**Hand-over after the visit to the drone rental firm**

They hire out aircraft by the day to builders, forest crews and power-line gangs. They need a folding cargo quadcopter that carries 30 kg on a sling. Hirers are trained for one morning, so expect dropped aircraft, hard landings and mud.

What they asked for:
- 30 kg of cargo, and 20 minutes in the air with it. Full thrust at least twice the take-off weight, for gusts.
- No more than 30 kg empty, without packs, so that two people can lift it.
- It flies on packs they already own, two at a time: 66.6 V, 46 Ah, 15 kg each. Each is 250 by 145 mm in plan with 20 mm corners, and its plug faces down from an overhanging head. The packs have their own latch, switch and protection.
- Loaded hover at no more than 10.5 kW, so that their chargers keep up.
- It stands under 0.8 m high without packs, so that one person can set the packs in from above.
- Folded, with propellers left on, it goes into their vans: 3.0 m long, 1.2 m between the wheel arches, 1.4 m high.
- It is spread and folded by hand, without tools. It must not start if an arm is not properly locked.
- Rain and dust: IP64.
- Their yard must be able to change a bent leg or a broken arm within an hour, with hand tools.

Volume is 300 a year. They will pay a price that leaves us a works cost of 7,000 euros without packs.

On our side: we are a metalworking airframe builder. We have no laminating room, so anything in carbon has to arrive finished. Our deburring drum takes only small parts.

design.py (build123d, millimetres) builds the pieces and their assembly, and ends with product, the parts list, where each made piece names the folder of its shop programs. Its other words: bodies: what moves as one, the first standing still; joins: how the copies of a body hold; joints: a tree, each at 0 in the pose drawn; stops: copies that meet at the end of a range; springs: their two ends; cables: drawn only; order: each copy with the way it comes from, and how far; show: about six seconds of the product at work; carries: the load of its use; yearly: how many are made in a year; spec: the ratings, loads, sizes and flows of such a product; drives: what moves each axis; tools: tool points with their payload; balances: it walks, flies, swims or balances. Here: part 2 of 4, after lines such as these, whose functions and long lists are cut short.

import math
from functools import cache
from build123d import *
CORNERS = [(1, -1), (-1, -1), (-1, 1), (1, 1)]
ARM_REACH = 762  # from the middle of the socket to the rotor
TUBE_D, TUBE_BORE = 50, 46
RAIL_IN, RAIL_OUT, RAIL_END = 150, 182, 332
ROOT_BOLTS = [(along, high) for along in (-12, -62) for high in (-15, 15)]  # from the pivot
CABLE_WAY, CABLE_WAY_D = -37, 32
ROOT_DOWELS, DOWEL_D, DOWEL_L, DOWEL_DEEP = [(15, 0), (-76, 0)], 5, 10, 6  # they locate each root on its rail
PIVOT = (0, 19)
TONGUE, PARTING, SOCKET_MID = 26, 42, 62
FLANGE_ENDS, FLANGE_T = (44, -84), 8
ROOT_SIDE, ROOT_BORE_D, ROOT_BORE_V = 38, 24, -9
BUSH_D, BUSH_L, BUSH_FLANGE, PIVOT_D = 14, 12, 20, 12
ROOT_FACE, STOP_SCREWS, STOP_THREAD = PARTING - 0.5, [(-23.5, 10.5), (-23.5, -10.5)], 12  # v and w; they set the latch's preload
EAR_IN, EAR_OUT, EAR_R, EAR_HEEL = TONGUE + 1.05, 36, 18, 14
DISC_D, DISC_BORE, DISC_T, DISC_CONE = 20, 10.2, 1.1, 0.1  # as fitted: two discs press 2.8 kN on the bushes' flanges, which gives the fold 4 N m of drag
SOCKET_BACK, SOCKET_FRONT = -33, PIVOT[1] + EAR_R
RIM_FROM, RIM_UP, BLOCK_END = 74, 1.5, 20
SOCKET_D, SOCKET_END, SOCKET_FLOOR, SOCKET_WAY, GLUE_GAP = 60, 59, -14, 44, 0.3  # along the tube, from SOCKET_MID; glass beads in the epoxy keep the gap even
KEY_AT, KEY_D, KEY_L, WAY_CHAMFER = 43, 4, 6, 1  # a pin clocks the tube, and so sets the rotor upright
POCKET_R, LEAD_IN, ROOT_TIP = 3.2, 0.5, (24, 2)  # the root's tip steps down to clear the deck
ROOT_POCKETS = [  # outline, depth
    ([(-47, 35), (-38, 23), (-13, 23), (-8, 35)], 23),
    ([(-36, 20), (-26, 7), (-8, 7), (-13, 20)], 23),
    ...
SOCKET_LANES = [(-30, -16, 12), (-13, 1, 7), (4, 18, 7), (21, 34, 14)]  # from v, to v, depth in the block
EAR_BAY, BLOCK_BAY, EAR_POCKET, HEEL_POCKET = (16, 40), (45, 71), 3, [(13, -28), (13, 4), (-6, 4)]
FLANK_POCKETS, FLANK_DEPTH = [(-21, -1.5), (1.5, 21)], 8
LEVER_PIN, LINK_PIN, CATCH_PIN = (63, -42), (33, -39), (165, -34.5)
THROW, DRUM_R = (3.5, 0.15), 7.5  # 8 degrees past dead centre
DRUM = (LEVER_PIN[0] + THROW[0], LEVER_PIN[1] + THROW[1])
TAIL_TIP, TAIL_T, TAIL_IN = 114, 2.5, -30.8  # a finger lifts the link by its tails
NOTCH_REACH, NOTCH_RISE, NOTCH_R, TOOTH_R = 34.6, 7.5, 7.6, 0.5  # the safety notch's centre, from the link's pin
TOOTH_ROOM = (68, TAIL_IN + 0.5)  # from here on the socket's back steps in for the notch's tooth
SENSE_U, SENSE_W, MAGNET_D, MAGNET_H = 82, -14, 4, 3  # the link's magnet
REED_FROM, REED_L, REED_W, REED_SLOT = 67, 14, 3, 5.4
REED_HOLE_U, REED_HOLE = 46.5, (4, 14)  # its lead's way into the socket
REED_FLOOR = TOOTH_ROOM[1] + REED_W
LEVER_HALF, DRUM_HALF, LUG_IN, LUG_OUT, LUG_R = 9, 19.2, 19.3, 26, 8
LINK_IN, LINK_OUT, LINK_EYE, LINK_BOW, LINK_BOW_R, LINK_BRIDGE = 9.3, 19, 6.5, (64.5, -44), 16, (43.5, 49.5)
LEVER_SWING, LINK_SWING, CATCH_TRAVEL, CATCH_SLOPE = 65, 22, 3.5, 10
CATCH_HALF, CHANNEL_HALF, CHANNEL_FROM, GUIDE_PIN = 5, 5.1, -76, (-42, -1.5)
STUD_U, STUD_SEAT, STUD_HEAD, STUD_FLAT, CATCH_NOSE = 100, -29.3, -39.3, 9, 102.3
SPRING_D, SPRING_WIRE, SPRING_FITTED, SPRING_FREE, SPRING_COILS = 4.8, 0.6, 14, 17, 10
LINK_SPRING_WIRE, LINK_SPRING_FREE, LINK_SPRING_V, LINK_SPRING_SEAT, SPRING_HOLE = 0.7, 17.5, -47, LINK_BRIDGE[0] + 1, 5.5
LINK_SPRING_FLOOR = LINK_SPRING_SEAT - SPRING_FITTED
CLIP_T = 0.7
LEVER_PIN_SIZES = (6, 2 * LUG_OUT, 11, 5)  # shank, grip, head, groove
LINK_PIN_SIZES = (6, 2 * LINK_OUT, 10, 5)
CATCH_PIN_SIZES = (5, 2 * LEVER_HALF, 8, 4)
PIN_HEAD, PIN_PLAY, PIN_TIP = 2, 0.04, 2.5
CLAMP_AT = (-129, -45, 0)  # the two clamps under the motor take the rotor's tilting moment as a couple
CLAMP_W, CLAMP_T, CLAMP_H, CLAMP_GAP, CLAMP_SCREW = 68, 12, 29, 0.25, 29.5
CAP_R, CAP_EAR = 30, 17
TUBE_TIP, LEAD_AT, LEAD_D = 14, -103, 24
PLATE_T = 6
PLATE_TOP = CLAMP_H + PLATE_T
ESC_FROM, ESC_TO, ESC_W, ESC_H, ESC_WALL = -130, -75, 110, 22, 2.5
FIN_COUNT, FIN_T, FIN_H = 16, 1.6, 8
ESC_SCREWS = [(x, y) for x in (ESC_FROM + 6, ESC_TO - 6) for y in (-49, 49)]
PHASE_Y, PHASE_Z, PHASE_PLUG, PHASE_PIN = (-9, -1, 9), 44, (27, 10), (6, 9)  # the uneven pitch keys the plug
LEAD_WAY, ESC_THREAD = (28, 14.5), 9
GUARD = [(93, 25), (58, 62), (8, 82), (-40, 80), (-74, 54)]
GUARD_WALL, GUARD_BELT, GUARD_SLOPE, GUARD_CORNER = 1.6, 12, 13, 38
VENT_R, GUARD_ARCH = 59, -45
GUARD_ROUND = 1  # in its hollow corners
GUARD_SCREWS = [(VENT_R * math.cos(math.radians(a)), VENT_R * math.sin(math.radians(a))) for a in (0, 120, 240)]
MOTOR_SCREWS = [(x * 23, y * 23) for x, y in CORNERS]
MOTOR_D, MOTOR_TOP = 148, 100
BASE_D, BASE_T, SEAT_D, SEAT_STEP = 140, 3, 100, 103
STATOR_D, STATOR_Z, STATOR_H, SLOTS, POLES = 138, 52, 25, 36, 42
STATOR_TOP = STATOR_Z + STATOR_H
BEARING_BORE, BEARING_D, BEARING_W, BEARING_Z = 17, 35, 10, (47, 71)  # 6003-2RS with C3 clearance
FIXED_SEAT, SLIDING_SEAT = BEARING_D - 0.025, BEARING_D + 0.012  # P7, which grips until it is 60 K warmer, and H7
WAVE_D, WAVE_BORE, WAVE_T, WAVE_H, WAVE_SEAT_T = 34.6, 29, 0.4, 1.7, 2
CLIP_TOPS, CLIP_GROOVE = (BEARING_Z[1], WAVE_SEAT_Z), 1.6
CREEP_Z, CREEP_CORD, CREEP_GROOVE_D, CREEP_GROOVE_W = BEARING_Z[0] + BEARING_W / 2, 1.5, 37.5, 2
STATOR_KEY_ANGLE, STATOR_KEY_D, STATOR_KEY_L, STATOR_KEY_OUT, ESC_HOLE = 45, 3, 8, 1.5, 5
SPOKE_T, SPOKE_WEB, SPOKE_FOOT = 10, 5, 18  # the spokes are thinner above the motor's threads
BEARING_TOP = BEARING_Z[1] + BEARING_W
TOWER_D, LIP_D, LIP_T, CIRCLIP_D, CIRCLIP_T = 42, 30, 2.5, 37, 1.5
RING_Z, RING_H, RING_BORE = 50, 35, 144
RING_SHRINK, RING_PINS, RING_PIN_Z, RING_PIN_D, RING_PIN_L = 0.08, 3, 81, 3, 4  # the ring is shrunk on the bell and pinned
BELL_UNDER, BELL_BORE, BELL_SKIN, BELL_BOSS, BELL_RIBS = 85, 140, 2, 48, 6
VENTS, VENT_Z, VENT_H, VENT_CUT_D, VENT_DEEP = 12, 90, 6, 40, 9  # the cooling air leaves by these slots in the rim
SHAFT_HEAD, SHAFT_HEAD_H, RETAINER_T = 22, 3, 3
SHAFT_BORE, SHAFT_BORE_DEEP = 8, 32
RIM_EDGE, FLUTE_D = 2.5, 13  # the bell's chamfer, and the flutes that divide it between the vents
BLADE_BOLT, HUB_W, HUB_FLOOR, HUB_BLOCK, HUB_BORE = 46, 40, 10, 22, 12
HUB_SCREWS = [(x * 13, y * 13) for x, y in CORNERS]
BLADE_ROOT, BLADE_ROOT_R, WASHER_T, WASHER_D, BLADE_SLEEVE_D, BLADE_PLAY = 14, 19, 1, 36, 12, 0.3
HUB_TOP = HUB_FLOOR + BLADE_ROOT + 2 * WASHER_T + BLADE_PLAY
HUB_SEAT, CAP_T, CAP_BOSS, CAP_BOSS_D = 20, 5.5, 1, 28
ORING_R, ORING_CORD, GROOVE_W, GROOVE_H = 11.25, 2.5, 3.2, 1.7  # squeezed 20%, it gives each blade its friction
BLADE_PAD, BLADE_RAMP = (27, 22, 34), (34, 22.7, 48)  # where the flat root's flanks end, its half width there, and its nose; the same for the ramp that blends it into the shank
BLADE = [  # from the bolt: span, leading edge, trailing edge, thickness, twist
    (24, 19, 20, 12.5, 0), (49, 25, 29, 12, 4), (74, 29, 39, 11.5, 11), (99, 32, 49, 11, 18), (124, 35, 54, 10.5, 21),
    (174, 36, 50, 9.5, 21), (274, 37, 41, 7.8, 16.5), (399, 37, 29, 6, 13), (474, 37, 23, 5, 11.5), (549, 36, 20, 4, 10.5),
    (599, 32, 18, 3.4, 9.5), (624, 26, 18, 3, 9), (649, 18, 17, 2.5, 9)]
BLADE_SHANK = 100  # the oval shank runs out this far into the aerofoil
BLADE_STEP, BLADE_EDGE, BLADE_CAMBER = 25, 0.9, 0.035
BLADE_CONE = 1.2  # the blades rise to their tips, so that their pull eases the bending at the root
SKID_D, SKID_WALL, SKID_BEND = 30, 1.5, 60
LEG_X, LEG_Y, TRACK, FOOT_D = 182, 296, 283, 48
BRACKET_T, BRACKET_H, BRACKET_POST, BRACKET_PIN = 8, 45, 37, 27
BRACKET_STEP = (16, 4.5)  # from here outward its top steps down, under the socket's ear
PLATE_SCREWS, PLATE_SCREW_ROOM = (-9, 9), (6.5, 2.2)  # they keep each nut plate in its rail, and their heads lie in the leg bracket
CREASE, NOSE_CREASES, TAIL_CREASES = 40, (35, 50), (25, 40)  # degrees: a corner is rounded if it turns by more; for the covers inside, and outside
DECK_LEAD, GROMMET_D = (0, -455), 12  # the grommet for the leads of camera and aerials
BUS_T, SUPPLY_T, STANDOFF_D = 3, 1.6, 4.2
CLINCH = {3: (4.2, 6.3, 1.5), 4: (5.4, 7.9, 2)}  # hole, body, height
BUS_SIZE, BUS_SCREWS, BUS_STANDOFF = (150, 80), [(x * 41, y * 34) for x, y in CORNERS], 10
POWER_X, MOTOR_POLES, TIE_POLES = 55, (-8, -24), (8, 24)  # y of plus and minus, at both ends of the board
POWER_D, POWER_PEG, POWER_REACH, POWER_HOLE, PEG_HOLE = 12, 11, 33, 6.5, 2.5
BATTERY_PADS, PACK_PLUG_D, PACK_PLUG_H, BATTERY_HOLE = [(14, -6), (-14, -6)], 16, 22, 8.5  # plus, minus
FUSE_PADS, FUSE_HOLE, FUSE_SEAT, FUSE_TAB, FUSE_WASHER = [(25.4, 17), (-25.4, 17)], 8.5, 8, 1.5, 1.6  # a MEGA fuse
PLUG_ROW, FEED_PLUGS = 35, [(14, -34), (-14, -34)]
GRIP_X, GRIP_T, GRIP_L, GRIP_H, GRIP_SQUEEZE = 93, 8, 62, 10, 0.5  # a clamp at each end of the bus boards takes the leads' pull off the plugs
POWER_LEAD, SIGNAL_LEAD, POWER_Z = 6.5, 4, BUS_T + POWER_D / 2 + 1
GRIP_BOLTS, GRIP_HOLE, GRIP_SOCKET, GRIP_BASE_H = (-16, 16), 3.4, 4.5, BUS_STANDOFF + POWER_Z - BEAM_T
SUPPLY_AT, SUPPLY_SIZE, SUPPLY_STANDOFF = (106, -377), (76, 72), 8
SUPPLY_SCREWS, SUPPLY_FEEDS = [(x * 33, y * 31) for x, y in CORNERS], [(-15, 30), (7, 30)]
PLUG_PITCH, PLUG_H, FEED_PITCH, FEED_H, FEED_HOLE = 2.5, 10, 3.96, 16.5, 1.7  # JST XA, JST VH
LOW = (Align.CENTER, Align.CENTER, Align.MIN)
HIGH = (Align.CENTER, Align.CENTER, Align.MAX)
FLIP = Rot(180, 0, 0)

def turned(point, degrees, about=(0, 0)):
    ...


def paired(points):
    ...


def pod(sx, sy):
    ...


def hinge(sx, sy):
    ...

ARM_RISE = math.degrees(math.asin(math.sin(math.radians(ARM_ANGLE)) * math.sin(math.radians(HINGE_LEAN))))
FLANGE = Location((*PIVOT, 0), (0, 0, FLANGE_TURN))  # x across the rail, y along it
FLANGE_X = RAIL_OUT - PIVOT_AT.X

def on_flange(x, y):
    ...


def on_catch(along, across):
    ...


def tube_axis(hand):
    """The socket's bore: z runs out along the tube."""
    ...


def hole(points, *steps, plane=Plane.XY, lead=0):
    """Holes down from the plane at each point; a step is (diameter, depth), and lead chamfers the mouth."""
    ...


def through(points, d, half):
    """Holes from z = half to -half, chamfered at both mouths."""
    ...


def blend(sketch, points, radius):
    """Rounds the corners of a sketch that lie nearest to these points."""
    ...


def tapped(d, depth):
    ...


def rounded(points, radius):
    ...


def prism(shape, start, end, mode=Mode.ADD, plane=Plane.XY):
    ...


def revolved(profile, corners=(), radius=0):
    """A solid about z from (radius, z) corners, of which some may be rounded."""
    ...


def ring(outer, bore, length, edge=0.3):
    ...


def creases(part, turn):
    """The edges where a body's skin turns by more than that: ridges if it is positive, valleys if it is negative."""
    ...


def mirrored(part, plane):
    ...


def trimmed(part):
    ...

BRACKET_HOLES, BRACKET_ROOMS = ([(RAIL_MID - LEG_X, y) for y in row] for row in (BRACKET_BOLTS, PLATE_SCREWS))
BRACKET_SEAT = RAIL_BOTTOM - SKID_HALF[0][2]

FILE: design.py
def make_leg_bracket():
    inner, post = RAIL_IN - LEG_X, BRACKET_POST / 2
    with BuildPart() as part:
        prism(rounded([(inner, -31), (0, -31), (post + 1, -post), (post + 1, post), (0, 31), (inner, 31)], 7), -BRACKET_T, 0)
        prism(rounded([(x * post, y * post) for x, y in CORNERS], 16), -BRACKET_H, -BRACKET_T)
        with Locations((BRACKET_STEP[0], 0, 0)):
            Box(post, 4 * post, BRACKET_STEP[1], align=(Align.MIN, Align.CENTER, Align.MAX), mode=Mode.SUBTRACT)
        hole([(0, 0)], (SKID_D + 0.25, BRACKET_H - BRACKET_SEAT), plane=Plane(FLIP).offset(BRACKET_H), lead=2 * LEAD_IN)
        hole(BRACKET_HOLES, (6.6, BRACKET_T))
        hole(BRACKET_ROOMS, PLATE_SCREW_ROOM)
        hole([(0, -BRACKET_PIN)], (5.2, BRACKET_POST), plane=Plane.XZ.offset(post))
    return part.part


# ---- Hinge
LINK_FLANK = math.degrees(math.atan2(LINK_BOW[1] - LINK_PIN[1], LINK_BOW[0] - LINK_PIN[0]) - math.asin((LINK_BOW_R - LINK_EYE) / math.dist(LINK_BOW, LINK_PIN)))


def on_link(along, across, swing=0):
    """A point measured along the link's outer flank from its pin."""
    return turned((LINK_PIN[0] + along, LINK_PIN[1] + across), LINK_FLANK - swing, LINK_PIN)


def root_planes():
    """Its faces for the bolts and for the socket; z points out."""
    return Plane(FLANGE * Plane((FLANGE_X, 0, 0), (0, 1, 0), (-1, 0, 0)).location), Plane.YZ.offset(ROOT_FACE)


ROOT_BOLT_POINTS = [(along, -high) for along, high in ROOT_BOLTS]
ROOT_THREAD, ROOT_BORES, ROOT_MOUTH, SOCKET_DEEP = 14, (46, 21.5), 1.5, SOCKET_END + 24
RELIEF_V = LINK_PIN[1] + LINK_EYE + 0.5
LEVER_HOLES = [(LEVER_PIN, LEVER_PIN_SIZES[0]), (CATCH_PIN, CATCH_PIN_SIZES[0]), (on_catch(*GUIDE_PIN), 3)]


def make_hinge_root():
    stop, lug = on_link(8, -LINK_EYE, LINK_SWING), LINK_PIN[0] + 7
    outline = [on_flange(FLANGE_X, FLANGE_ENDS[0]), on_flange(FLANGE_X, FLANGE_ENDS[1]), on_flange(FLANGE_X + FLANGE_T, FLANGE_ENDS[1]), (33, -58), stop,
               (lug, LINK_PIN[1] - 2), (lug, -35), (ROOT_FACE, -29), (ROOT_FACE, PIVOT[1]), (33, ROOT_SIDE), (-52, ROOT_SIDE)]
    flange, face = root_planes()
    with BuildSketch() as relief:  # the link's cheeks lie here, and stop on its wall
        with Locations(LINK_PIN):
            Circle(7)
        Polygon(on_link(0, -7, LINK_SWING), on_link(8, -LINK_EYE, LINK_SWING), on_link(24, -LINK_EYE, LINK_SWING), (PARTING + 14, RELIEF_V), (LINK_PIN[0], RELIEF_V), align=None)
    with BuildSketch() as tip:
        Polygon(*(on_flange(FLANGE_X + x, ROOT_TIP[0] + y) for x, y in ((-5, 0), (-5, 30), (40, 30), (40, 0))[::-1]), align=None)
    with BuildPart() as part:
        with BuildSketch() as plan:
            Polygon(*outline, align=None)
            blend(plan, outline[:1], 1)
            blend(plan, [stop, outline[6]], 8.2)
        extrude(amount=TONGUE, both=True)
        for shape, depth in [*((rounded(corners, POCKET_R), depth) for corners, depth in ROOT_POCKETS), (relief.sketch, TONGUE - LEVER_HALF - 0.1), (tip.sketch, ROOT_TIP[1])]:
            prism(shape, TONGUE - depth, TONGUE, Mode.SUBTRACT)
            prism(shape, -TONGUE, depth - TONGUE, Mode.SUBTRACT)
        through([PIVOT], BUSH_D, TONGUE)
        hole([LINK_PIN], (LINK_PIN_SIZES[0], 2 * TONGUE), plane=Plane.XY.offset(TONGUE))
        hole(ROOT_BOLT_POINTS, *tapped(8, ROOT_THREAD), plane=flange)
        hole(ROOT_DOWELS, (DOWEL_D, DOWEL_DEEP + 1), plane=flange)
        hole([(CABLE_WAY, 0)], (ROOT_BORE_D, ROOT_BORES[0]), plane=flange, lead=LEAD_IN)  # the cables' way
        hole([(ROOT_BORE_V, 0)], (ROOT_BORE_D, ROOT_BORES[1]), plane=face, lead=ROOT_MOUTH)
        hole(STOP_SCREWS, *tapped(5, STOP_THREAD), plane=face)
        hole([(LINK_SPRING_V, 0)], (SPRING_HOLE, ROOT_FACE - LINK_SPRING_FLOOR), plane=face)
    return part.part


WAY_MOUTH = (PARTING - SOCKET_MID) * math.tan(math.radians(ARM_RISE))  # w where the bore meets the parting face
KEY_PLACE = hinge(1, -1).inverse() * pod(1, -1) * Location((KEY_AT - ARM_REACH, SOCKET_D / 2, 0), (-90, 0, 0))  # on the sleeve, level, z outward


def make_right_socket():
    axis, feet = tube_axis(1), [(48, SOCKET_BACK), (RIM_FROM + 4, SOCKET_BACK)]
    with BuildSketch() as ears:
        with Locations(PIVOT):
            Circle(EAR_R)
        Polygon(turned((-EAR_R, PIVOT[1]), 30, PIVOT), (EAR_HEEL, SOCKET_BACK), (90, SOCKET_BACK), (90, SOCKET_FRONT), (0, SOCKET_FRONT), align=None)
    with BuildSketch() as lug:
        with Locations(LEVER_PIN):
            Circle(LUG_R)
        Polygon((PARTING, -30), (PARTING, SOCKET_BACK), feet[0], turned((LEVER_PIN[0] - LUG_R, LEVER_PIN[1]), 32, LEVER_PIN), turned((LEVER_PIN[0] + LUG_R, LEVER_PIN[1]), -32, LEVER_PIN),
                feet[1], (90, SOCKET_BACK), (90, -30), align=None)
        blend(lug, feet, POCKET_R)
    with BuildPart() as part:
        prism(ears.sketch, -EAR_OUT, EAR_OUT)
        with Locations((RIM_FROM, SOCKET_BACK, -EAR_OUT - RIM_UP)):
            Box(16, SOCKET_FRONT - SOCKET_BACK + RIM_UP, 2 * (EAR_OUT + RIM_UP), align=Align.MIN)
        prism(lug.sketch, LUG_IN, LUG_OUT)
        prism(lug.sketch, -LUG_OUT, -LUG_IN)
        with BuildSketch(Plane.XZ.offset(-TOOTH_ROOM[1])):
            with Locations((TOOTH_ROOM[0], 0)):
                RectangleRounded(30, 2 * LUG_IN, POCKET_R, align=(Align.MIN, Align.CENTER))
        extrude(amount=10, mode=Mode.SUBTRACT)
        with BuildSketch(Plane.XZ.offset(-REED_FLOOR)):  # the reed switch and its lead are potted in this groove
            with Locations((REED_HOLE_U - REED_SLOT / 2, SENSE_W)):
                SlotOverall(50, REED_SLOT, align=(Align.MIN, Align.CENTER))
        extrude(amount=10, mode=Mode.SUBTRACT)
        split(bisect_by=axis.offset(BLOCK_END), keep=Keep.BOTTOM)
        with Locations(axis.offset(BLOCK_END)):
            Cylinder(SOCKET_D / 2, SOCKET_END - BLOCK_END, align=LOW)
        with Locations((PARTING, 0, 0)):
            Box(100, 120, 2 * EAR_IN, align=(Align.MAX, Align.CENTER, Align.CENTER), mode=Mode.SUBTRACT)
        pockets = [([(start, low), (end, low), (end, high), (start, high)], deep) for low, high, depth in SOCKET_LANES for (start, end), deep in ((EAR_BAY, EAR_POCKET), (BLOCK_BAY, depth))]
        for corners, depth in [*pockets, (HEEL_POCKET, EAR_POCKET)]:
            prism(rounded(corners, POCKET_R), EAR_OUT - depth, EAR_OUT, Mode.SUBTRACT)
            prism(rounded(corners, POCKET_R), -EAR_OUT, depth - EAR_OUT, Mode.SUBTRACT)
        for low, high in FLANK_POCKETS:
            pocket = rounded([(BLOCK_BAY[0], low), (BLOCK_BAY[1], low), (BLOCK_BAY[1], high), (BLOCK_BAY[0], high)], POCKET_R)
            prism(pocket, -SOCKET_FRONT, FLANK_DEPTH - SOCKET_FRONT, Mode.SUBTRACT, Plane.XZ)
        hole([(0, 0)], (TUBE_D + GLUE_GAP, SOCKET_END - SOCKET_FLOOR), (SOCKET_WAY, SOCKET_DEEP), plane=axis.offset(SOCKET_END), lead=2 * LEAD_IN)
        hole([(0, -WAY_MOUTH)], (SOCKET_WAY - 0.4, 2), plane=Plane((PARTING, 0, 0), (0, 1, 0), (-1, 0, 0)), lead=WAY_CHAMFER + 0.2)
        hole([(0, 0)], (KEY_D, KEY_L + 1), plane=Plane(KEY_PLACE))
        through([PIVOT], PIVOT_D, EAR_OUT)
        hole([LEVER_PIN], (LEVER_PIN_SIZES[0], 2 * LUG_OUT), plane=Plane.XY.offset(LUG_OUT))
        hole([(STUD_U, 0)], (STUD_FLAT, 2), (4, 9), plane=Plane.XZ.offset(2 - STUD_SEAT))
        hole([(REED_HOLE_U, SENSE_W)], REED_HOLE, plane=Plane.XZ.offset(-REED_FLOOR))
    return part.part


def make_left_socket():
    return mirrored(make_right_socket(), Plane.XY)


def make_latch_lever():
    u, v = LEVER_PIN
    belly, tip = -SOCKET_D / 2 - 1.5, -TUBE_D / 2 - 0.05
    heel = [turned((u - back, SOCKET_BACK), LEVER_SWING, LEVER_PIN) for back in (0.5, 7)]  # it stops on the socket's back
    outline = [*heel, (59, -51), (70, -55.5), on_catch(CHANNEL_FROM, -6.7), on_catch(21, -7.5), (183, tip), (160, tip), (150, -33), (125, -36), (119, belly), (88, belly), (83, -34.2), (u - 2, -34.2)]
    channel = Plane((*on_catch(0, -CATCH_HALF), 0), (*turned((1, 0), CATCH_SLOPE), 0), (*turned((0, 1), CATCH_SLOPE), 0))
    with BuildPart() as part:
        with BuildSketch() as side:
            Polygon(*outline, align=None)
            blend(side, [*outline[2:5], *outline[8:10], outline[12]], 6.5)
        extrude(amount=LEVER_HALF, both=True)
        with Locations(DRUM):
            Cylinder(DRUM_R, 2 * DRUM_HALF)
        with BuildSketch(channel):
            with Locations((CHANNEL_FROM, 0)):
                SlotOverall(120, 2 * CHANNEL_HALF, align=(Align.MIN, Align.CENTER))
        extrude(amount=30, mode=Mode.SUBTRACT)
        for point, d in LEVER_HOLES:
            hole([point], (d, 2 * DRUM_HALF), plane=Plane.XY.offset(DRUM_HALF))
    return part.part


MAGNET_SEATS = [(SENSE_U, side * SENSE_W) for side in (1, -1)]  # one for each hand of socket


def make_latch_link():
    seat = DRUM_R + math.hypot(*THROW) + 0.03  # round the lever's pin: the drum touches it at its highest point
    notch, throat = turned((LINK_PIN[0] + NOTCH_REACH, LINK_PIN[1]), NOTCH_RISE, LINK_PIN), (LEVER_PIN[0] - seat + 1, LEVER_PIN[1] - 1)
    reach = math.sqrt(math.dist(LINK_BOW, LINK_PIN) ** 2 - (LINK_BOW_R - LINK_EYE) ** 2)
    shoulder, under = (ROOT_FACE - 2.5, RELIEF_V - 0.25), TAIL_IN - TAIL_T  # with the arm folded, the shoulder rests on the root
    inner = [(LINK_PIN[0], LINK_PIN[1] + LINK_EYE), shoulder, throat, LEVER_PIN, (notch[0], TAIL_IN), (TAIL_TIP, TAIL_IN)]
    outer = [on_link(0, -LINK_EYE), on_link(reach, -LINK_EYE), LINK_BOW, turned((LINK_BOW[0] + LINK_BOW_R, LINK_BOW[1]), -45, LINK_BOW), (86, -41), (TAIL_TIP - 5, under), (TAIL_TIP, under)]
    with BuildSketch() as side:
        with Locations(LINK_BOW):
            Circle(LINK_BOW_R)
        Polygon(*inner[:0:-1], (shoulder[0], 0), (TAIL_TIP, 0), align=None, mode=Mode.SUBTRACT)
        Polygon(*outer, *reversed(inner), align=None)
        with Locations(LINK_PIN):
            Circle(LINK_EYE)
        with Locations(LEVER_PIN):
            Circle(seat, mode=Mode.SUBTRACT)
        with Locations(notch):
            Circle(NOTCH_R, mode=Mode.SUBTRACT)
        blend(side, [(notch[0] + NOTCH_R, TAIL_IN)], TOOTH_R)
        blend(side, [outer[4]], 12)
    with BuildPart() as part:
        prism(side.sketch, -LINK_OUT, LINK_OUT)
        for start, end in ((20, LINK_BRIDGE[0]), (LINK_BRIDGE[1], TAIL_TIP + 10)):
            prism(rounded([(start, -LINK_IN), (end, -LINK_IN), (end, LINK_IN), (start, LINK_IN)], POCKET_R), 25, 65, Mode.SUBTRACT, Plane.XZ)
        hole([LINK_PIN], (LINK_PIN_SIZES[0], 2 * LINK_OUT), plane=Plane.XY.offset(LINK_OUT))
        hole([(LINK_SPRING_V, 0)], (SPRING_HOLE, 2), plane=Plane.YZ.offset(LINK_SPRING_SEAT))
        hole(MAGNET_SEATS, (MAGNET_D + 0.1, MAGNET_H), plane=Plane((0, TAIL_IN, 0), (1, 0, 0), (0, 1, 0)))
    return part.part


def make_latch_catch():
    under = STUD_HEAD + 0.3  # just under the stud's head
    back = CATCH_HALF - 0.05
    with BuildPart() as part:
        with BuildSketch():
            with BuildLine():
                Polyline((188, -30.5), on_catch(17, 2), on_catch(6, back), on_catch(-21, back), on_catch(-27, 2), (113, -41.6), (113, -34), (CATCH_NOSE + 3.7, -34), (CATCH_NOSE, -37.7), (CATCH_NOSE, under), (107, under), on_catch(-60, -back), on_catch(23, -back))
                ThreePointArc(on_catch(23, -back), (203, -43.5), on_catch(51, -13.5))
                Polyline(on_catch(51, -13.5), on_catch(51, -7), on_catch(48.5, -7), on_catch(48.5, -12))  # the finger draws on this lip, square to the slide
                ThreePointArc(on_catch(48.5, -12), (201, -40.5), (188, -30.5))
            make_face()
            with Locations(Location((*on_catch(-SPRING_FITTED / 2 - 0.8, 0), 0), (0, 0, CATCH_SLOPE))):
                SlotCenterToCenter(SPRING_FITTED + 1.4, 5.2, mode=Mode.SUBTRACT)
            with Locations(Location((*on_catch(GUIDE_PIN[0] - CATCH_TRAVEL / 2, GUIDE_PIN[1]), 0), (0, 0, CATCH_SLOPE))):
                SlotCenterToCenter(CATCH_TRAVEL - 0.2, 3.2, mode=Mode.SUBTRACT)
        extrude(amount=CATCH_HALF, both=True)
    return part.part


def coil_spring(wire):
    with BuildPart() as part:
        Cylinder(SPRING_D / 2, SPRING_FITTED, align=LOW)
        Cylinder(SPRING_D / 2 - wire, SPRING_FITTED, align=LOW, mode=Mode.SUBTRACT)
    return part.part


def make_catch_spring():
    return coil_spring(SPRING_WIRE)


def make_link_spring():
    return coil_spring(LINK_SPRING_WIRE)


def pin_profile(shank, grip, head, groove):
    """A headed pin with a DIN 6799 groove; the head bears on z = 0."""
    r, slot = (shank - PIN_PLAY) / 2, -grip - 0.1
    tip = slot - 0.8 - PIN_TIP
    return [(0, tip), (r - 0.5, tip), (r, tip + 0.5), (r, slot - 0.8), (groove / 2, slot - 0.8), (groove / 2, slot), (r, slot), (r, 0), (head / 2, 0), (head / 2, PIN_HEAD - 0.5), (head / 2 - 0.5, PIN_HEAD), (0, PIN_HEAD)]


def make_lever_pin():
    return revolved(pin_profile(*LEVER_PIN_SIZES))


def make_link_pin():
    return revolved(pin_profile(*LINK_PIN_SIZES))


def make_catch_pin():
    return revolved(pin_profile(*CATCH_PIN_SIZES))


TUBE_L = ARM_REACH - SOCKET_FLOOR + TUBE_TIP


def make_arm_tube():
    """In the pod's frame; the key pin takes one of the two level holes."""
    with BuildPart() as part:
        with BuildSketch(Plane.YZ.offset(TUBE_TIP)):
            Circle(TUBE_D / 2)
            Circle(TUBE_BORE / 2, mode=Mode.SUBTRACT)
        extrude(amount=-TUBE_L)
        hole([(LEAD_AT, 0)], (LEAD_D, TUBE_D / 2), plane=Plane.XY.offset(TUBE_D / 2))
        hole([(CLAMP_AT[0], 0)], (4.2, TUBE_D / 2))
        hole([(KEY_AT - ARM_REACH, 0)], (KEY_D, TUBE_D), plane=Plane.XZ.offset(TUBE_D / 2))
    return part.part


# ---- Motor pod
CLAMP_HOLES = [(0, s * CLAMP_SCREW) for s in (1, -1)]


def make_tube_saddle():
    with BuildPart() as part:
        with BuildSketch(Plane.YZ):
            with Locations((0, CLAMP_GAP)):
                Rectangle(CLAMP_W, CLAMP_H - CLAMP_GAP, align=(Align.CENTER, Align.MIN))
            Circle(TUBE_D / 2, mode=Mode.SUBTRACT)
        extrude(amount=CLAMP_T / 2, both=True)
        hole(CLAMP_HOLES, (4, CLAMP_H), plane=Plane.XY.offset(CLAMP_H))
    return part.part


def make_tube_cap():
    with BuildPart() as part:
        with BuildSketch(Plane.YZ) as section:
            Circle(CAP_R)
            Rectangle(CLAMP_W, 2 * CAP_EAR)
            with Locations((0, -CLAMP_GAP)):
                Rectangle(CLAMP_W, CLAMP_H - CLAMP_GAP, align=(Align.CENTER, Align.MAX), mode=Mode.INTERSECT)
            blend(section, paired([(TUBE_D / 2, -CAP_EAR)]), 1.5)
            Circle(TUBE_D / 2, mode=Mode.SUBTRACT)
        extrude(amount=CLAMP_T / 2, both=True)
        hole(CLAMP_HOLES, (4.5, CAP_EAR))
        hole([(0, 0)], (4, CLAMP_H))
    return part.part


SADDLE_SCREWS = [(x, y) for x in CLAMP_AT for _, y in CLAMP_HOLES]
SADDLE_SINK, MOTOR_SINK = 9, 13.5

def make_mount_plate():
    clamp, esc, neck = CLAMP_AT[0] - CLAMP_T / 2 - 1, ESC_W / 2, 38
    half = [(clamp, -CLAMP_W / 2), (ESC_FROM, -41), (ESC_FROM, -esc), (ESC_TO, -esc), (ESC_TO, -neck), (-50, -neck), (-38, -59), (-21, -59), (-8, -neck), (31, -neck), (68, -8)]
    top = Plane.XY.offset(PLATE_T)
    with BuildPart() as part:
        prism(rounded([*half, *((x, -y) for x, y in reversed(half))], 4), 0, PLATE_T)
        for window in ([(-70, -19), (-38, -19), (-38, 19), (-70, 19)], [(-14, -14), (44, -10), (44, 10), (-14, 14)]):
            prism(rounded(window, 6), 0, PLATE_T, Mode.SUBTRACT)
        hole([(LEAD_AT, 0)], (LEAD_D, PLATE_T), plane=top)
        hole(GUARD_SCREWS, (4, PLATE_T), plane=top)
        hole(ESC_SCREWS, (ESC_HOLE, PLATE_T), plane=top)
        hole(SADDLE_SCREWS, (4.5, PLATE_T), plane=top, lead=(SADDLE_SINK - 4.5) / 2)
        hole(MOTOR_SCREWS, (6.6, PLATE_T), plane=Plane(FLIP), lead=(MOTOR_SINK - 6.6) / 2)
    return part.part


def guard_skin(inset):
    plan = rounded([*GUARD, *((x, -y) for x, y in reversed(GUARD))], GUARD_CORNER)
    slope, draft = GUARD_SLOPE / (CLAMP_H - GUARD_BELT), math.tan(math.radians(2))
    knee = GUARD_BELT - inset * math.tan(math.atan(slope) / 2)
    levels = [(-2, inset - 2 * draft), (knee, inset + knee * draft), (CLAMP_H - inset, inset + knee * draft + slope * (CLAMP_H - inset - knee))]
    with BuildPart() as skin:
        loft([Pos(0, 0, z) * offset(plan, -step - 0.1, mode=Mode.PRIVATE) for z, step in levels], ruled=True)
    return skin.part


def make_motor_guard():
    """One half; two of them close round the tube under the motor."""
    shell = trimmed(guard_skin(0))
    with BuildPart() as part:
        add(shell)
        add(guard_skin(GUARD_WALL), mode=Mode.SUBTRACT)
        with Locations(*GUARD_SCREWS):
            Cone(4, 4.4, CLAMP_H - 1, align=LOW)
            Cone(2.6, 2.2, CLAMP_H, align=LOW, mode=Mode.SUBTRACT)
        fillet(creases(part.part, -CREASE), GUARD_ROUND)
        with Locations(Plane.YZ.offset(GUARD_ARCH)):
            Cylinder(TUBE_D / 2 + 0.4, 40, align=HIGH, mode=Mode.SUBTRACT)
        with Locations(*((x, 0, CLAMP_H) for x in CLAMP_AT[1:])):
            Box(CLAMP_T + 1, CLAMP_W + 1, 2 * GUARD_WALL + 2, mode=Mode.SUBTRACT)
    return part.part


ESC_MID, ESC_L, ESC_ROOM = (ESC_FROM + ESC_TO) / 2, ESC_TO - ESC_FROM, ESC_H - ESC_WALL


def fin_profile():
    """The extrusion that the case is cut from."""
    pitch, tip = (ESC_W - FIN_T) / (FIN_COUNT - 1), ESC_H + FIN_H
    gaps = [ESC_W / 2 - FIN_T - k * pitch for k in range(FIN_COUNT - 1)]
    comb = [p for y in gaps for p in ((y, tip), (y, ESC_H), (y + FIN_T - pitch, ESC_H), (y + FIN_T - pitch, tip))]
    return [(-ESC_W / 2, 0), (ESC_W / 2, 0), (ESC_W / 2, tip), *comb, (-ESC_W / 2, tip)]


def make_controller_case():
    x0, x1, y, boss = ESC_FROM + ESC_WALL, ESC_TO - ESC_WALL, ESC_W / 2 - ESC_WALL, 9
    half = [(x0, boss - y), (x0 + boss, boss - y), (x0 + boss, -y), (x1 - boss, -y), (x1 - boss, boss - y), (x1, boss - y)]
    with BuildPart() as part:
        with BuildSketch(Plane.YZ.offset(ESC_FROM)):
            Polygon(*fin_profile(), align=None)
        extrude(amount=ESC_L)
        prism(rounded([*half, *((a, -b) for a, b in reversed(half))], 4.2), 0, ESC_ROOM, Mode.SUBTRACT)
        with Locations((ESC_TO, 0, 0)):
            Box(8, *LEAD_WAY, align=LOW, mode=Mode.SUBTRACT)  # the phase plug's way
        hole([(a, -b) for a, b in ESC_SCREWS], *tapped(4, ESC_THREAD), plane=Plane(FLIP))
    return part.part


def sector(inner, outer, middle, span, web):
    """A pocket between two radii and two ribs, each web thick."""
    with BuildSketch() as shape:
        Circle(outer)
        Circle(inner, mode=Mode.SUBTRACT)
        for side in (1, -1):
            split(bisect_by=Plane((0, 0, 0), z_dir=(*turned((0, -side), middle + side * span / 2), 0)).offset(web / 2))
    return shape.sketch


HUB_H, MOTOR_THREAD = BEARING_TOP + LIP_T - PLATE_TOP, 12
HUB_GROOVES = [*((CIRCLIP_D, CLIP_GROOVE, top - PLATE_TOP) for top in CLIP_TOPS), (CREEP_GROOVE_D, CREEP_GROOVE_W, CREEP_Z + CREEP_GROOVE_W / 2 - PLATE_TOP)]  # diameter, width, top
STATOR_KEY = Rot(0, 0, STATOR_KEY_ANGLE) * Location((SEAT_D / 2, 0, STATOR_Z + STATOR_H / 2 - PLATE_TOP), (0, 90, 0))  # on the hub's seat, z outward
STATOR_KEY_IN = STATOR_KEY_L - STATOR_KEY_OUT


def hub_profile():
    """The stator hub as turned; z = 0 on the mount plate."""
    seat, stator, top, fixed, sliding = SEAT_D / 2, STATOR_Z - PLATE_TOP, STATOR_TOP - PLATE_TOP, FIXED_SEAT / 2, SLIDING_SEAT / 2
    outside = [(BASE_D / 2 - 0.5, 0), (BASE_D / 2, 0.5), (BASE_D / 2, BASE_T), (SEAT_STEP / 2, BASE_T), (SEAT_STEP / 2, stator), (seat, stator), (seat, top - 0.5), (seat - 0.5, top), (TOWER_D / 2, top), (TOWER_D / 2, HUB_H)]
    step = CLIP_TOPS[0] - PLATE_TOP
    inside = [(LIP_D / 2, HUB_H), (LIP_D / 2, HUB_H - LIP_T), (fixed, HUB_H - LIP_T), (fixed, step), (sliding, step - CLIP_GROOVE), (sliding, 0.8), (sliding + 0.8, 0)]
    return outside, inside


def make_stator_hub():
    with BuildPart() as part:
        add(revolved(sum(hub_profile(), [])))
        for d, width, top in HUB_GROOVES:
            hole([(0, 0)], (d, width), plane=Plane.XY.offset(top))
        for turn in range(0, 360, 90):
            prism(Rot(0, 0, turn) * stator_window(SPOKE_T), 0, SPOKE_FOOT, Mode.SUBTRACT)
            prism(Rot(0, 0, turn) * stator_window(SPOKE_WEB), SPOKE_FOOT, HUB_H, Mode.SUBTRACT)
        hole([(0, 0)], (STATOR_KEY_D, STATOR_KEY_IN), plane=Plane(STATOR_KEY))
        with BuildSketch():
            with PolarLocations(VENT_R + 1, 6):
                SlotOverall(34, 11, rotation=90)
        extrude(amount=BASE_T, mode=Mode.SUBTRACT)
        hole(MOTOR_SCREWS, *tapped(6, MOTOR_THREAD), plane=Plane(FLIP))
    return part.part


def stator_window(spoke):
    with BuildSketch() as window:
        add(sector(TOWER_D / 2 + 0.5, SEAT_D / 2 - 2.5, 0, 90, spoke))
        fillet(window.vertices(), 6.5)
    return window.sketch


def bell_profile():
    """The bell as turned; z = 0 is its top."""
    r, step, skirt, under = MOTOR_D / 2, RING_Z + RING_H - MOTOR_TOP, STATOR_TOP - MOTOR_TOP, BELL_UNDER - MOTOR_TOP
    spigot, seat = (RING_BORE + RING_SHRINK) / 2, SHAFT_R - 0.008
    outside = [(spigot - LEAD_IN, skirt), (spigot, skirt + LEAD_IN), (spigot, step), (r, step), (r, -RIM_EDGE), (r - RIM_EDGE, 0)]
    inside = [(seat + LEAD_IN, 0), (seat, -LEAD_IN), (seat, under), (BELL_BORE / 2 - 0.2, under), (BELL_BORE / 2 - 0.2, skirt)]
    return outside, inside


def ring_pins(z):
    """Places on the rotor's rim at that height, with z outward."""
    return [Rot(0, 0, k * 360 / RING_PINS) * Location((MOTOR_D / 2, 0, z), (0, 90, 0)) for k in range(RING_PINS)]


VENT_CUT_R = (MOTOR_D + VENT_CUT_D) / 2 - VENT_DEEP
FLUTE_R, FLUTE_DEEP = (MOTOR_D + FLUTE_D) / 2 - RIM_EDGE - 0.5, RIM_EDGE + 0.5


def make_rotor_bell():
    with BuildSketch() as pocket:  # the ribs between them fan the windings
        add(sector(BELL_BOSS / 2, BELL_BORE / 2 - 0.5, 0, 360 / BELL_RIBS, 2.5))
        fillet(pocket.vertices(), 6.5)
    with BuildPart() as part:
        add(revolved(sum(bell_profile(), [])))
        for k in range(BELL_RIBS):
            prism(Rot(0, 0, k * 360 / BELL_RIBS) * pocket.sketch, BELL_UNDER - MOTOR_TOP, -BELL_SKIN, Mode.SUBTRACT)
        with Locations((0, 0, VENT_Z - MOTOR_TOP)), PolarLocations(VENT_CUT_R, VENTS, 180 / VENTS):
            Cylinder(VENT_CUT_D / 2, VENT_H, align=LOW, mode=Mode.SUBTRACT)
        with PolarLocations(FLUTE_R, VENTS):
            Cylinder(FLUTE_D / 2, FLUTE_DEEP, align=HIGH, mode=Mode.SUBTRACT)
        for place in ring_pins(RING_PIN_Z - MOTOR_TOP):
            hole([(0, 0)], (RING_PIN_D, RING_PIN_L + 1), plane=Plane(place))
        hole(HUB_SCREWS, (5, MOTOR_TOP - BELL_UNDER))
    return part.part


ROTOR_RING = ring(MOTOR_D, RING_BORE, RING_H)
INNER_SPACER = ring(21.5, BEARING_BORE + 0.1, BEARING_Z[1] - BEARING_Z[0] - BEARING_W)
BELL_SPACER = ring(21.5, BEARING_BORE + 0.1, BELL_UNDER - BEARING_TOP)
RETAINER = ring(SHAFT_HEAD, 8.4, RETAINER_T)
BLADE_SLEEVE = ring(BLADE_SLEEVE_D - 0.1, 8.2, HUB_TOP - HUB_FLOOR)
SHAFT_L, SHAFT_THREAD = MOTOR_TOP - BEARING_Z[0] - 0.2, 14
SHAFT_R = (BEARING_BORE + 0.005) / 2  # a k5 fit
SHAFT = [(0, -SHAFT_L), (SHAFT_R - 0.6, -SHAFT_L), (SHAFT_R, 1.5 - SHAFT_L), (SHAFT_R, 0), (SHAFT_HEAD / 2, 0), (SHAFT_HEAD / 2, SHAFT_HEAD_H - 0.5), (SHAFT_HEAD / 2 - 0.5, SHAFT_HEAD_H), (0, SHAFT_HEAD_H)]


def make_rotor_ring():
    with BuildPart() as part:
        add(revolved(ROTOR_RING))
        for place in ring_pins(RING_PIN_Z - RING_Z):
            hole([(0, 0)], (RING_PIN_D, RING_PIN_L), plane=Plane(place))
    return part.part


def make_outer_spacer():  # between the lower circlip and the wave washer
    with BuildPart() as part:
        Cylinder(WAVE_D / 2, WAVE_SEAT_T, align=LOW)
        hole([(0, 0)], (WAVE_BORE, WAVE_SEAT_T), plane=Plane.XY.offset(WAVE_SEAT_T))
    return part.part


def make_inner_spacer():
    return revolved(INNER_SPACER)


def make_bell_spacer():
    return revolved(BELL_SPACER)


def make_shaft_retainer():
    return revolved(RETAINER)


def make_blade_sleeve():
    return revolved(BLADE_SLEEVE)


def make_motor_shaft():  # its head is the propeller hub's pilot
    with BuildPart() as part:
        add(revolved(SHAFT))
        hole([(0, 0)], *tapped(8, SHAFT_THREAD), plane=Plane(FLIP).offset(SHAFT_L))
        hole([(0, 0)], (SHAFT_BORE, SHAFT_BORE_DEEP), plane=Plane.XY.offset(SHAFT_HEAD_H))
    return part.part


# ---- Propeller
BLADE_BOLTS = [(BLADE_BOLT, 0), (-BLADE_BOLT, 0)]


def make_propeller_hub():
    top = Plane.XY.offset(HUB_TOP)
    with BuildPart() as part:
        with BuildSketch():
            SlotCenterToCenter(2 * BLADE_BOLT, HUB_W)
        extrude(amount=HUB_FLOOR)
        Box(2 * HUB_BLOCK, HUB_W, HUB_TOP, align=LOW)
        hole([(0, 0)], (HUB_BORE, HUB_TOP), plane=top)
        hole([(0, 0)], (SHAFT_HEAD + 0.05, SHAFT_HEAD_H + 0.5), plane=Plane(FLIP), lead=LEAD_IN)
        hole(HUB_SCREWS, (9, HUB_TOP - HUB_SEAT), (5.3, HUB_TOP), plane=top)
        hole(BLADE_BOLTS, (8, HUB_TOP), plane=top)
    return part.part


def make_hub_cap():
    top = Plane.XY.offset(CAP_T)
    with BuildPart() as part:
        with BuildSketch():
            SlotCenterToCenter(2 * BLADE_BOLT, HUB_W)
        extrude(amount=CAP_T - CAP_BOSS)
        with Locations(*BLADE_BOLTS):
            Cylinder(CAP_BOSS_D / 2, CAP_T, align=LOW)
        hole([(0, 0)], (HUB_BORE, CAP_T), plane=top)
        hole(HUB_SCREWS, (9, CAP_T), plane=top)
        hole(BLADE_BOLTS, (8.2, CAP_T), plane=top)
        with BuildSketch():
            with Locations(*BLADE_BOLTS):
                Circle(ORING_R + GROOVE_W / 2)
                Circle(ORING_R - GROOVE_W / 2, mode=Mode.SUBTRACT)
        extrude(amount=GROOVE_H, mode=Mode.SUBTRACT)
    return part.part


def make_blade_washer():
    with BuildPart() as part:
        Cylinder(WASHER_D / 2, WASHER_T, align=LOW)
        hole([(0, 0)], (BLADE_SLEEVE_D + 0.3, WASHER_T), plane=Plane.XY.offset(WASHER_T))
    return part.part


def blade_rows():
    """The blade's table at even steps."""
    for span in range(BLADE[0][0], BLADE[-1][0] + 1, BLADE_STEP):
        a, b = next(pair for pair in zip(BLADE, BLADE[1:]) if pair[1][0] >= span)
        yield [p + (q - p) * (span - a[0]) / (b[0] - a[0]) for p, q in zip(a, b)]


def aerofoil_points(span, lead, trail, thick, twist):
    """Upper and lower side of a cambered four-digit section with a land on each edge; the leading edge is at -y."""
    chord, slope = lead + trail, math.tan(math.radians(twist))
    grown = min((span - BLADE[0][0]) / BLADE_SHANK, 1)
    camber, rise = BLADE_CAMBER * chord * grown, (span - BLADE[0][0]) * math.tan(math.radians(BLADE_CONE))
    upper, lower = [], []
    for f in (0, 0.03, 0.1, 0.22, 0.4, 0.6, 0.8, 1):
        naca = 5 * (0.2969 * math.sqrt(f) - 0.126 * f - 0.3516 * f**2 + 0.2843 * f**3 - 0.1036 * f**4)
        half = (grown * naca + (1 - grown) * math.sqrt(f - f * f)) * (thick - BLADE_EDGE) + BLADE_EDGE / 2
        middle = Vector(span, f * chord - lead, rise + (lead - f * chord) * slope + 4 * camber * f * (1 - f))
        upper.append(middle + (0, 0, half))
        lower.append(middle - (0, 0, half))
    return upper, lower


def aerofoil(*row):
    upper, lower = (Edge.make_spline(points, parameters=list(range(len(points)))) for points in aerofoil_points(*row))
    return Face(Wire([upper, Edge.make_line(upper @ 1, lower @ 1), lower, Edge.make_line(lower @ 0, upper @ 0)]))


def blade_pad(flank, half, nose):
    with BuildSketch() as pad:
        with BuildLine():
            back = ThreePointArc(turned((0, BLADE_ROOT_R), 7), (-BLADE_ROOT_R, 0), turned((0, -BLADE_ROOT_R), -7))
            front = ThreePointArc((flank, -half), (nose, 0), (flank, half))
            Line(back @ 1, front @ 0)
            Line(front @ 1, back @ 0)
        make_face()
    return pad.sketch


@cache
def make_cw_blade():
    """Solid throughout. At 2500 rpm it pulls 6 kN: 16 MPa beside the bolt's sleeve and in the shank."""
    with BuildPart() as part:
        loft([aerofoil(*row) for row in blade_rows()])
        loft([Pos(0, 0, side * BLADE_ROOT / 2) * blade_pad(*(BLADE_PAD if side else BLADE_RAMP)) for side in (-1, 0, 1)], ruled=True)
        hole([(0, 0)], (BLADE_SLEEVE_D + 0.1, BLADE_ROOT), plane=Plane.XY.offset(BLADE_ROOT / 2))
        hole([(25, 0)], (4, BLADE_ROOT), plane=Plane.XY.offset(BLADE_ROOT / 2))  # for a balancing weight
    return part.part


def make_ccw_blade():
    return mirrored(make_cw_blade(), Plane.XZ)


# ---- Boards, bare
def board(size, thickness, *holes):
    with BuildPart() as part:
        with BuildSketch():
            RectangleRounded(*size, 3)
            for points, d in holes:
                with Locations(*points):
                    Circle(d / 2, mode=Mode.SUBTRACT)
        extrude(amount=thickness)
    return part.part


def power_poles(pole, out=0):
    """The plus (0) or minus (1) sockets of the motors and ties on the bus board, or points that far out along them."""
    return paired([(POWER_X + out, pair[pole]) for pair in (MOTOR_POLES, TIE_POLES)])


def feed_holes(plugs):
    return [(x + side * FEED_PITCH / 2, y) for x, y in plugs for side in (1, -1)], FEED_HOLE


def make_bus_board():
    return board(BUS_SIZE, BUS_T, (BUS_SCREWS, 3.2), (BATTERY_PADS, BATTERY_HOLE), (FUSE_PADS, FUSE_HOLE), feed_holes(FEED_PLUGS),
                 *((power_poles(pole, out), d) for pole in (0, 1) for out, d in ((0, POWER_HOLE), (POWER_PEG, PEG_HOLE))))


def make_supply_board():
    return board(SUPPLY_SIZE, SUPPLY_T, (SUPPLY_SCREWS, 3.2), feed_holes(SUPPLY_FEEDS))


# ---- Lead clamps, cut from sheet as they look along the leads: x runs along the bar, y up
def grip(high, screw_hole, *grooves):
    """A groove is (height, lead); its half round is smaller than the lead."""
    with BuildPart() as part:
        with BuildSketch():
            Rectangle(GRIP_L, high, align=(Align.CENTER, Align.MIN))
            for y, d in grooves:
                with Locations(*((x, y) for x in MOTOR_POLES + TIE_POLES)):
                    Circle((d - GRIP_SQUEEZE) / 2, mode=Mode.SUBTRACT)
        extrude(amount=GRIP_T)
        hole([(x, GRIP_T / 2) for x in GRIP_BOLTS], (screw_hole, high), plane=Plane.XZ)
    return part.part


def make_grip_base():
    return grip(GRIP_BASE_H, GRIP_SOCKET, (GRIP_BASE_H, POWER_LEAD))


def make_grip_bar():  # two of them, back to back, hold the signal leads between them
    return grip(GRIP_H, GRIP_HOLE, (0, POWER_LEAD), (GRIP_H, SIGNAL_LEAD))


# ---- Bought parts
KEY = {3: 2.5, 4: 3, 5: 4, 6: 5, 8: 6}


def screw(d, length, head, key):
    """head: (radius, z) corners from the shank outward and up."""
    top = head[-1][1]
    with BuildPart() as part:
        add(revolved([(0, -length), (d / 2 - 0.1 * d, -length), (d / 2, 0.1 * d - length), *head, (0, top)]))
        with BuildSketch(Plane.XY.offset(top)):
            RegularPolygon(key / 2, 6, major_radius=False)
        extrude(amount=-0.35 * d, mode=Mode.SUBTRACT)
    return part.part


def cap_screw(d, length):  # ISO 4762
    r = {3: 5.5, 4: 7, 5: 8.5, 6: 10, 8: 13}[d] / 2
    return screw(d, length, [(d / 2, 0), (r, 0), (r, 0.9 * d), (r - 0.08 * d, d)], KEY[d])


def button_screw(d, length):  # ISO 7380
    r, high, key = 0.95 * d if d < 8 else 7, 0.55 * d, {3: 2, 4: 2.5, 5: 3, 8: 5}[d]
    return screw(d, length, [(d / 2, 0), (r, 0), (r, 0.15 * high), (0.88 * r, 0.45 * high), (0.42 * r, high)], key)


def sunk_screw(d, length):  # ISO 10642
    return screw(d, length, [(d / 2, -0.62 * d), (1.12 * d, 0)], {4: 2.5, 6: 4}[d])


def make_stop_screw():  # ISO 4026 M5 x 10
    return screw(5, 10, [(2.5, 0)], 2.5)


def hex_nut(d, flats, high):  # ISO 4032, ISO 4035
    with BuildPart() as part:
        with BuildSketch():
            RegularPolygon(flats / 2, 6, major_radius=False)
            Circle(d / 2, mode=Mode.SUBTRACT)
        extrude(amount=high)
    return part.part


def dowel(d, length):  # ISO 2338
    r, edge = d / 2, d / 10
    return revolved([(0, 0), (r - edge, 0), (r, edge), (r, length - edge), (r - edge, length), (0, length)])


def make_pivot_spring():  # DIN 2093, pressed by 0.35
    return revolved([(DISC_D / 2, 0), (DISC_D / 2, DISC_T), (DISC_BORE / 2, DISC_T + DISC_CONE), (DISC_BORE / 2, DISC_CONE)])


def make_wave_washer():
    wave = (WAVE_H - WAVE_T) / 2
    rims = [Edge.make_spline([(*turned((d / 2, 0), a), wave + wave * math.cos(math.radians(3 * a))) for a in range(0, 360, 10)], periodic=True) for d in (WAVE_BORE, WAVE_D)]
    with BuildPart() as part:
        extrude(Face.make_surface_from_curves(*rims), amount=WAVE_T, dir=(0, 0, 1))
    return part.part


def clinch_nut(d):
    shank, body, high = CLINCH[d]
    return revolved([(d / 2, -0.9), (shank / 2, -0.9), (shank / 2, 0), (body / 2, 0), (body / 2, high), (d / 2, high)])


def make_rivet_nut():  # M4 with a reduced head, before it is set
    return revolved([(2, -10), (2.55, -10), (2.95, -9.6), (2.95, 0), (3.45, 0), (3.45, 0.5), (2.35, 0.5), (2.35, -5.5), (2, -5.5)])


def make_eye_nut():  # M6 with a reduced head, before it is set
    return revolved([(3, -13), (4.05, -13), (4.45, -12.6), (4.45, 0), (5, 0), (5, 0.5), (3.6, 0.5), (3.6, -6), (3, -6)])


def lock_nut(d):  # ISO 10511 for M4, ISO 7040 for M5 and M10
    flats, body, high = {4: (7, 3.2, 5), 5: (8, 4.7, 6.2), 10: (16, 8.4, 11.4)}[d]
    with BuildPart() as part:
        with BuildSketch():
            RegularPolygon(flats / 2, 6, major_radius=False)
        extrude(amount=body)
        Cylinder(0.45 * flats, high, align=LOW)
        Cylinder(d / 2, high, align=LOW, mode=Mode.SUBTRACT)
    return part.part


PIVOT_L, PIVOT_NECK, PIVOT_THREAD = 70, 3, 16


def make_pivot_bolt():  # ISO 7379 shoulder screw
    r, neck = PIVOT_D / 2 - 0.015, -PIVOT_L - PIVOT_NECK
    return screw(10, PIVOT_L + PIVOT_THREAD, [(5, neck), (3.95, neck), (3.95, -PIVOT_L), (r - 0.4, -PIVOT_L), (r, 0.4 - PIVOT_L), (r, 0), (9, 0), (9, 7.2), (8.2, 8)], 6)


def make_pivot_bush():
    r = PIVOT_D / 2
    return revolved([(r, 1 - BUSH_L), (BUSH_D / 2 - 0.2, 1 - BUSH_L), (BUSH_D / 2, 1.6 - BUSH_L), (BUSH_D / 2, 0), (BUSH_FLANGE / 2, 0), (BUSH_FLANGE / 2, 1), (r + 0.5, 1), (r, 0.5)])


def e_clip(groove):  # DIN 6799
    with BuildPart() as part:
        with BuildSketch():
            Circle(groove + 0.5)
            Circle(groove / 2, mode=Mode.SUBTRACT)
            Rectangle(2 * groove, 0.82 * groove, align=(Align.MIN, Align.CENTER), mode=Mode.SUBTRACT)
        extrude(amount=CLIP_T)
    return part.part


GUIDE_PIN_L = 16


def spring_pin(d, length):  # ISO 8752
    with BuildPart() as part:
        add(revolved([(0.3 * d, 0), (0.4 * d, 0), (d / 2, 0.6), (d / 2, length - 0.6), (0.4 * d, length), (0.3 * d, length)]))
        with Locations((0, -d / 2, 0)):
            Box(0.12 * d, d, length, align=LOW, mode=Mode.SUBTRACT)
    return part.part


def make_link_magnet():
    return revolved([(0, 0), (MAGNET_D / 2, 0), (MAGNET_D / 2, MAGNET_H), (0, MAGNET_H)])


def make_lock_switch():
    with BuildPart() as part:
        Box(REED_L, REED_W, REED_W, align=(Align.MIN, Align.MAX, Align.CENTER))
    return part.part


INTERNAL_CIRCLIP_T = 1.5  # ring thickness
INTERNAL_CIRCLIP_LUG = 5.4  # height of the lugs, across the ring
INTERNAL_CIRCLIP_B = 3.4  # ring's width opposite the gap
INTERNAL_CIRCLIP_HOLE = 2.5  # plier holes
INTERNAL_CIRCLIP_GROOVE = 37  # groove diameter
INTERNAL_CIRCLIP_GAP = 6.8  # gap between the lugs, fitted


def make_internal_circlip_ring():
    outer = INTERNAL_CIRCLIP_GROOVE / 2  # it presses on the groove's floor
    reach, across = outer - INTERNAL_CIRCLIP_LUG + INTERNAL_CIRCLIP_HOLE, INTERNAL_CIRCLIP_GAP / 2 + INTERNAL_CIRCLIP_HOLE  # a plier hole from the middle of the ring, and of the gap
    turn = math.asin(across / reach)
    with BuildPart() as ring:
        with BuildSketch() as flat:
            Circle(outer + INTERNAL_CIRCLIP_B)
            with Locations((0, -0.2 * INTERNAL_CIRCLIP_B)):
                Circle(outer - 0.8 * INTERNAL_CIRCLIP_B, mode=Mode.SUBTRACT)  # off centre: the ring thins towards its lugs
            with Locations(Location((0, 0, 0), (0, 0, math.degrees(turn)))):
                with Locations((-INTERNAL_CIRCLIP_GAP / 4, -outer)):
                    Rectangle(2 * INTERNAL_CIRCLIP_HOLE + INTERNAL_CIRCLIP_GAP / 2, 2 * INTERNAL_CIRCLIP_LUG)
            mirror(about=Plane.YZ)
            Circle(outer, mode=Mode.INTERSECT)
            Rectangle(INTERNAL_CIRCLIP_GAP, 2 * outer, align=(Align.CENTER, Align.MAX), mode=Mode.SUBTRACT)
            fillet(flat.vertices(), 0.2 * INTERNAL_CIRCLIP_B)
            with Locations(*[(side * across, -reach * math.cos(turn)) for side in (-1, 1)]):
                Circle(INTERNAL_CIRCLIP_HOLE / 2, mode=Mode.SUBTRACT)  # for the pliers
        extrude(amount=INTERNAL_CIRCLIP_T)
    return ring.part


EYE_BOLT_D = 6  # thread, major diameter
EYE_BOLT_PITCH = 1  # thread pitch
EYE_BOLT_L = 13  # thread length below the collar
EYE_BOLT_COLLAR = 20  # collar diameter
EYE_BOLT_E = 6  # collar height
EYE_BOLT_OUTER = 36  # ring, outer diameter
EYE_BOLT_INNER = 20  # ring, inner diameter
EYE_BOLT_H = 36  # from the seat to the ring's top


def make_eye_bolt_bolt():
    wire = (EYE_BOLT_OUTER - EYE_BOLT_INNER) / 2
    middle = EYE_BOLT_H - EYE_BOLT_OUTER / 2
    with BuildPart() as bolt:
        Cylinder(EYE_BOLT_D / 2, EYE_BOLT_L, align=(Align.CENTER, Align.CENTER, Align.MAX))
        chamfer(bolt.faces().sort_by(Axis.Z)[0].edges(), EYE_BOLT_PITCH * 0.6)
        # the collar rises as a cone into the ring
        Cylinder(EYE_BOLT_COLLAR / 2, 0.45 * EYE_BOLT_E, align=(Align.CENTER, Align.CENTER, Align.MIN))
        with Locations((0, 0, 0.45 * EYE_BOLT_E)):
            Cone(0.49 * EYE_BOLT_COLLAR, 0.28 * wire, 0.55 * EYE_BOLT_E, align=(Align.CENTER, Align.CENTER, Align.MIN))
        with Locations(Location((0, 0, middle), (90, 0, 0))):
            Torus(EYE_BOLT_OUTER / 2 - wire / 2, wire / 2)
    return bolt.part


def make_stator_core():
    with BuildPart() as part:
        with BuildSketch():
            Circle(STATOR_D / 2)
            Circle(STATOR_D / 2 - 2, mode=Mode.SUBTRACT)
            with PolarLocations(STATOR_D / 2, SLOTS, 180 / SLOTS):
                Rectangle(6, 2.4, mode=Mode.SUBTRACT)
            Circle(SEAT_D / 2 + 4)
            with PolarLocations(60, SLOTS):
                Rectangle(16, 4.4)
            Circle(SEAT_D / 2 + 0.02, mode=Mode.SUBTRACT)
            with PolarLocations(SEAT_D / 2, 1, STATOR_KEY_ANGLE):
                Rectangle(2 * STATOR_KEY_OUT + 0.4, STATOR_KEY_D + 0.04, mode=Mode.SUBTRACT)
        extrude(amount=STATOR_H)
    return part.part


PHASE_BACK = -67


def make_stator_winding():
    """36 coils on a connection ring, with the phase terminals toward the controller."""
    with BuildPart() as coil:
        with BuildSketch(Plane.YZ.offset(55)):
            with Locations((0, STATOR_H / 2)):
                RectangleRounded(9.2, STATOR_H + 9, 4)
                Rectangle(4.6, STATOR_H + 0.2, mode=Mode.SUBTRACT)
        extrude(amount=11)
    with BuildPart() as part:
        with PolarLocations(0, SLOTS):
            add(coil.part)
        add(Pos(0, 0, -6) * revolved(ring(126, 116, 2.5, 0.5)))
        with Locations((PHASE_BACK, 0, PHASE_Z - STATOR_Z - 0.5)):
            Box(11, 24, 7, align=(Align.MIN, Align.CENTER, Align.CENTER))
    return part.part


def make_phase_plug():
    with BuildPart() as part:
        with BuildSketch(Plane.YZ.offset(ESC_TO)):
            with Locations((0, PHASE_Z)):
                RectangleRounded(*PHASE_PLUG, 2)
        extrude(amount=PHASE_BACK - ESC_TO)
        with BuildSketch(Plane.YZ.offset(ESC_TO)):
            with Locations(*((y, PHASE_Z) for y in PHASE_Y)):
                Circle(PHASE_PIN[0] / 2)
        extrude(amount=-PHASE_PIN[1])
    return part.part


def make_phase_socket():
    with BuildPart() as part:
        with BuildSketch(Plane.YZ.offset(ESC_TO)):
            with Locations((0, PHASE_Z)):
                RectangleRounded(*PHASE_PLUG, 2)
        extrude(amount=-PHASE_PIN[1] - 4)
        hole([(y, PHASE_Z) for y in PHASE_Y], (PHASE_PIN[0], PHASE_PIN[1] + 1), plane=Plane.YZ.offset(ESC_TO), lead=LEAD_IN)
    return part.part


def make_magnet_ring():
    with BuildPart() as part:
        with BuildSketch():
            with PolarLocations(RING_BORE / 2 - 1.3, POLES):
                Rectangle(2.4, 8.4)
            Circle(RING_BORE / 2 - 0.02, mode=Mode.INTERSECT)
        extrude(amount=STATOR_H)
        add(Pos(0, 0, -1.5) * revolved(ring(RING_BORE - 0.04, RING_BORE - 4.4, 1.5)))  # the cage that spaces them
    return part.part


def cable_bush(d, length, bore):
    r = d / 2 + 0.15
    return revolved([(bore / 2, -length), (r - 0.7, -length), (r, 1 - length), (r, 0), (r + 2, 0), (r + 2, 1.5), (bore / 2, 1.5)])


def blind_grommet(panel):
    r = GROMMET_D / 2
    return revolved([(0, 1.2), (4, 1.2), (4, -panel - 2), (r - 0.3, -panel - 2), (r + 1, -panel - 0.4), (r + 1, -panel), (r, -panel), (r, 0), (8, 0), (8, 1.2), (7.2, 2), (0, 2)])


ESC_BOARD_Z, ESC_BOARD_T = 49, 1.6


def make_controller_board():
    with BuildPart() as part:
        with BuildSketch(Plane.XY.offset(ESC_BOARD_Z)):
            with Locations((ESC_MID, 0)):
                RectangleRounded(47, 84, 4)
        extrude(amount=ESC_BOARD_T)
        with Locations((ESC_MID, 0, ESC_BOARD_Z + ESC_BOARD_T)):
            with GridLocations(15, 12.5, 2, 6):  # MOSFETs on thermal pads
                Box(11, 10, PLATE_TOP + ESC_ROOM - ESC_BOARD_Z - ESC_BOARD_T, align=LOW)
        with Locations(*(Location((ESC_MID, y, ESC_BOARD_Z - 6), (0, 90, 0)) for y in (-34, -21, 21, 34))):
            Cylinder(6.2, 35)  # bus capacitors
        with Locations((ESC_FROM + 12, 0, ESC_BOARD_Z)):
            Box(10, 10, 1.6, align=HIGH)  # processor
    return part.part


SOCKET_POLES, SOCKET_BASE = [(12.5, 0), (-12.5, 0)], 6  # plus, minus
POLE_D, POLE_BORE, POLE_TOP, SHROUD_D, SHROUD_TOP = 12.5, 10, 11, 15, 15.5
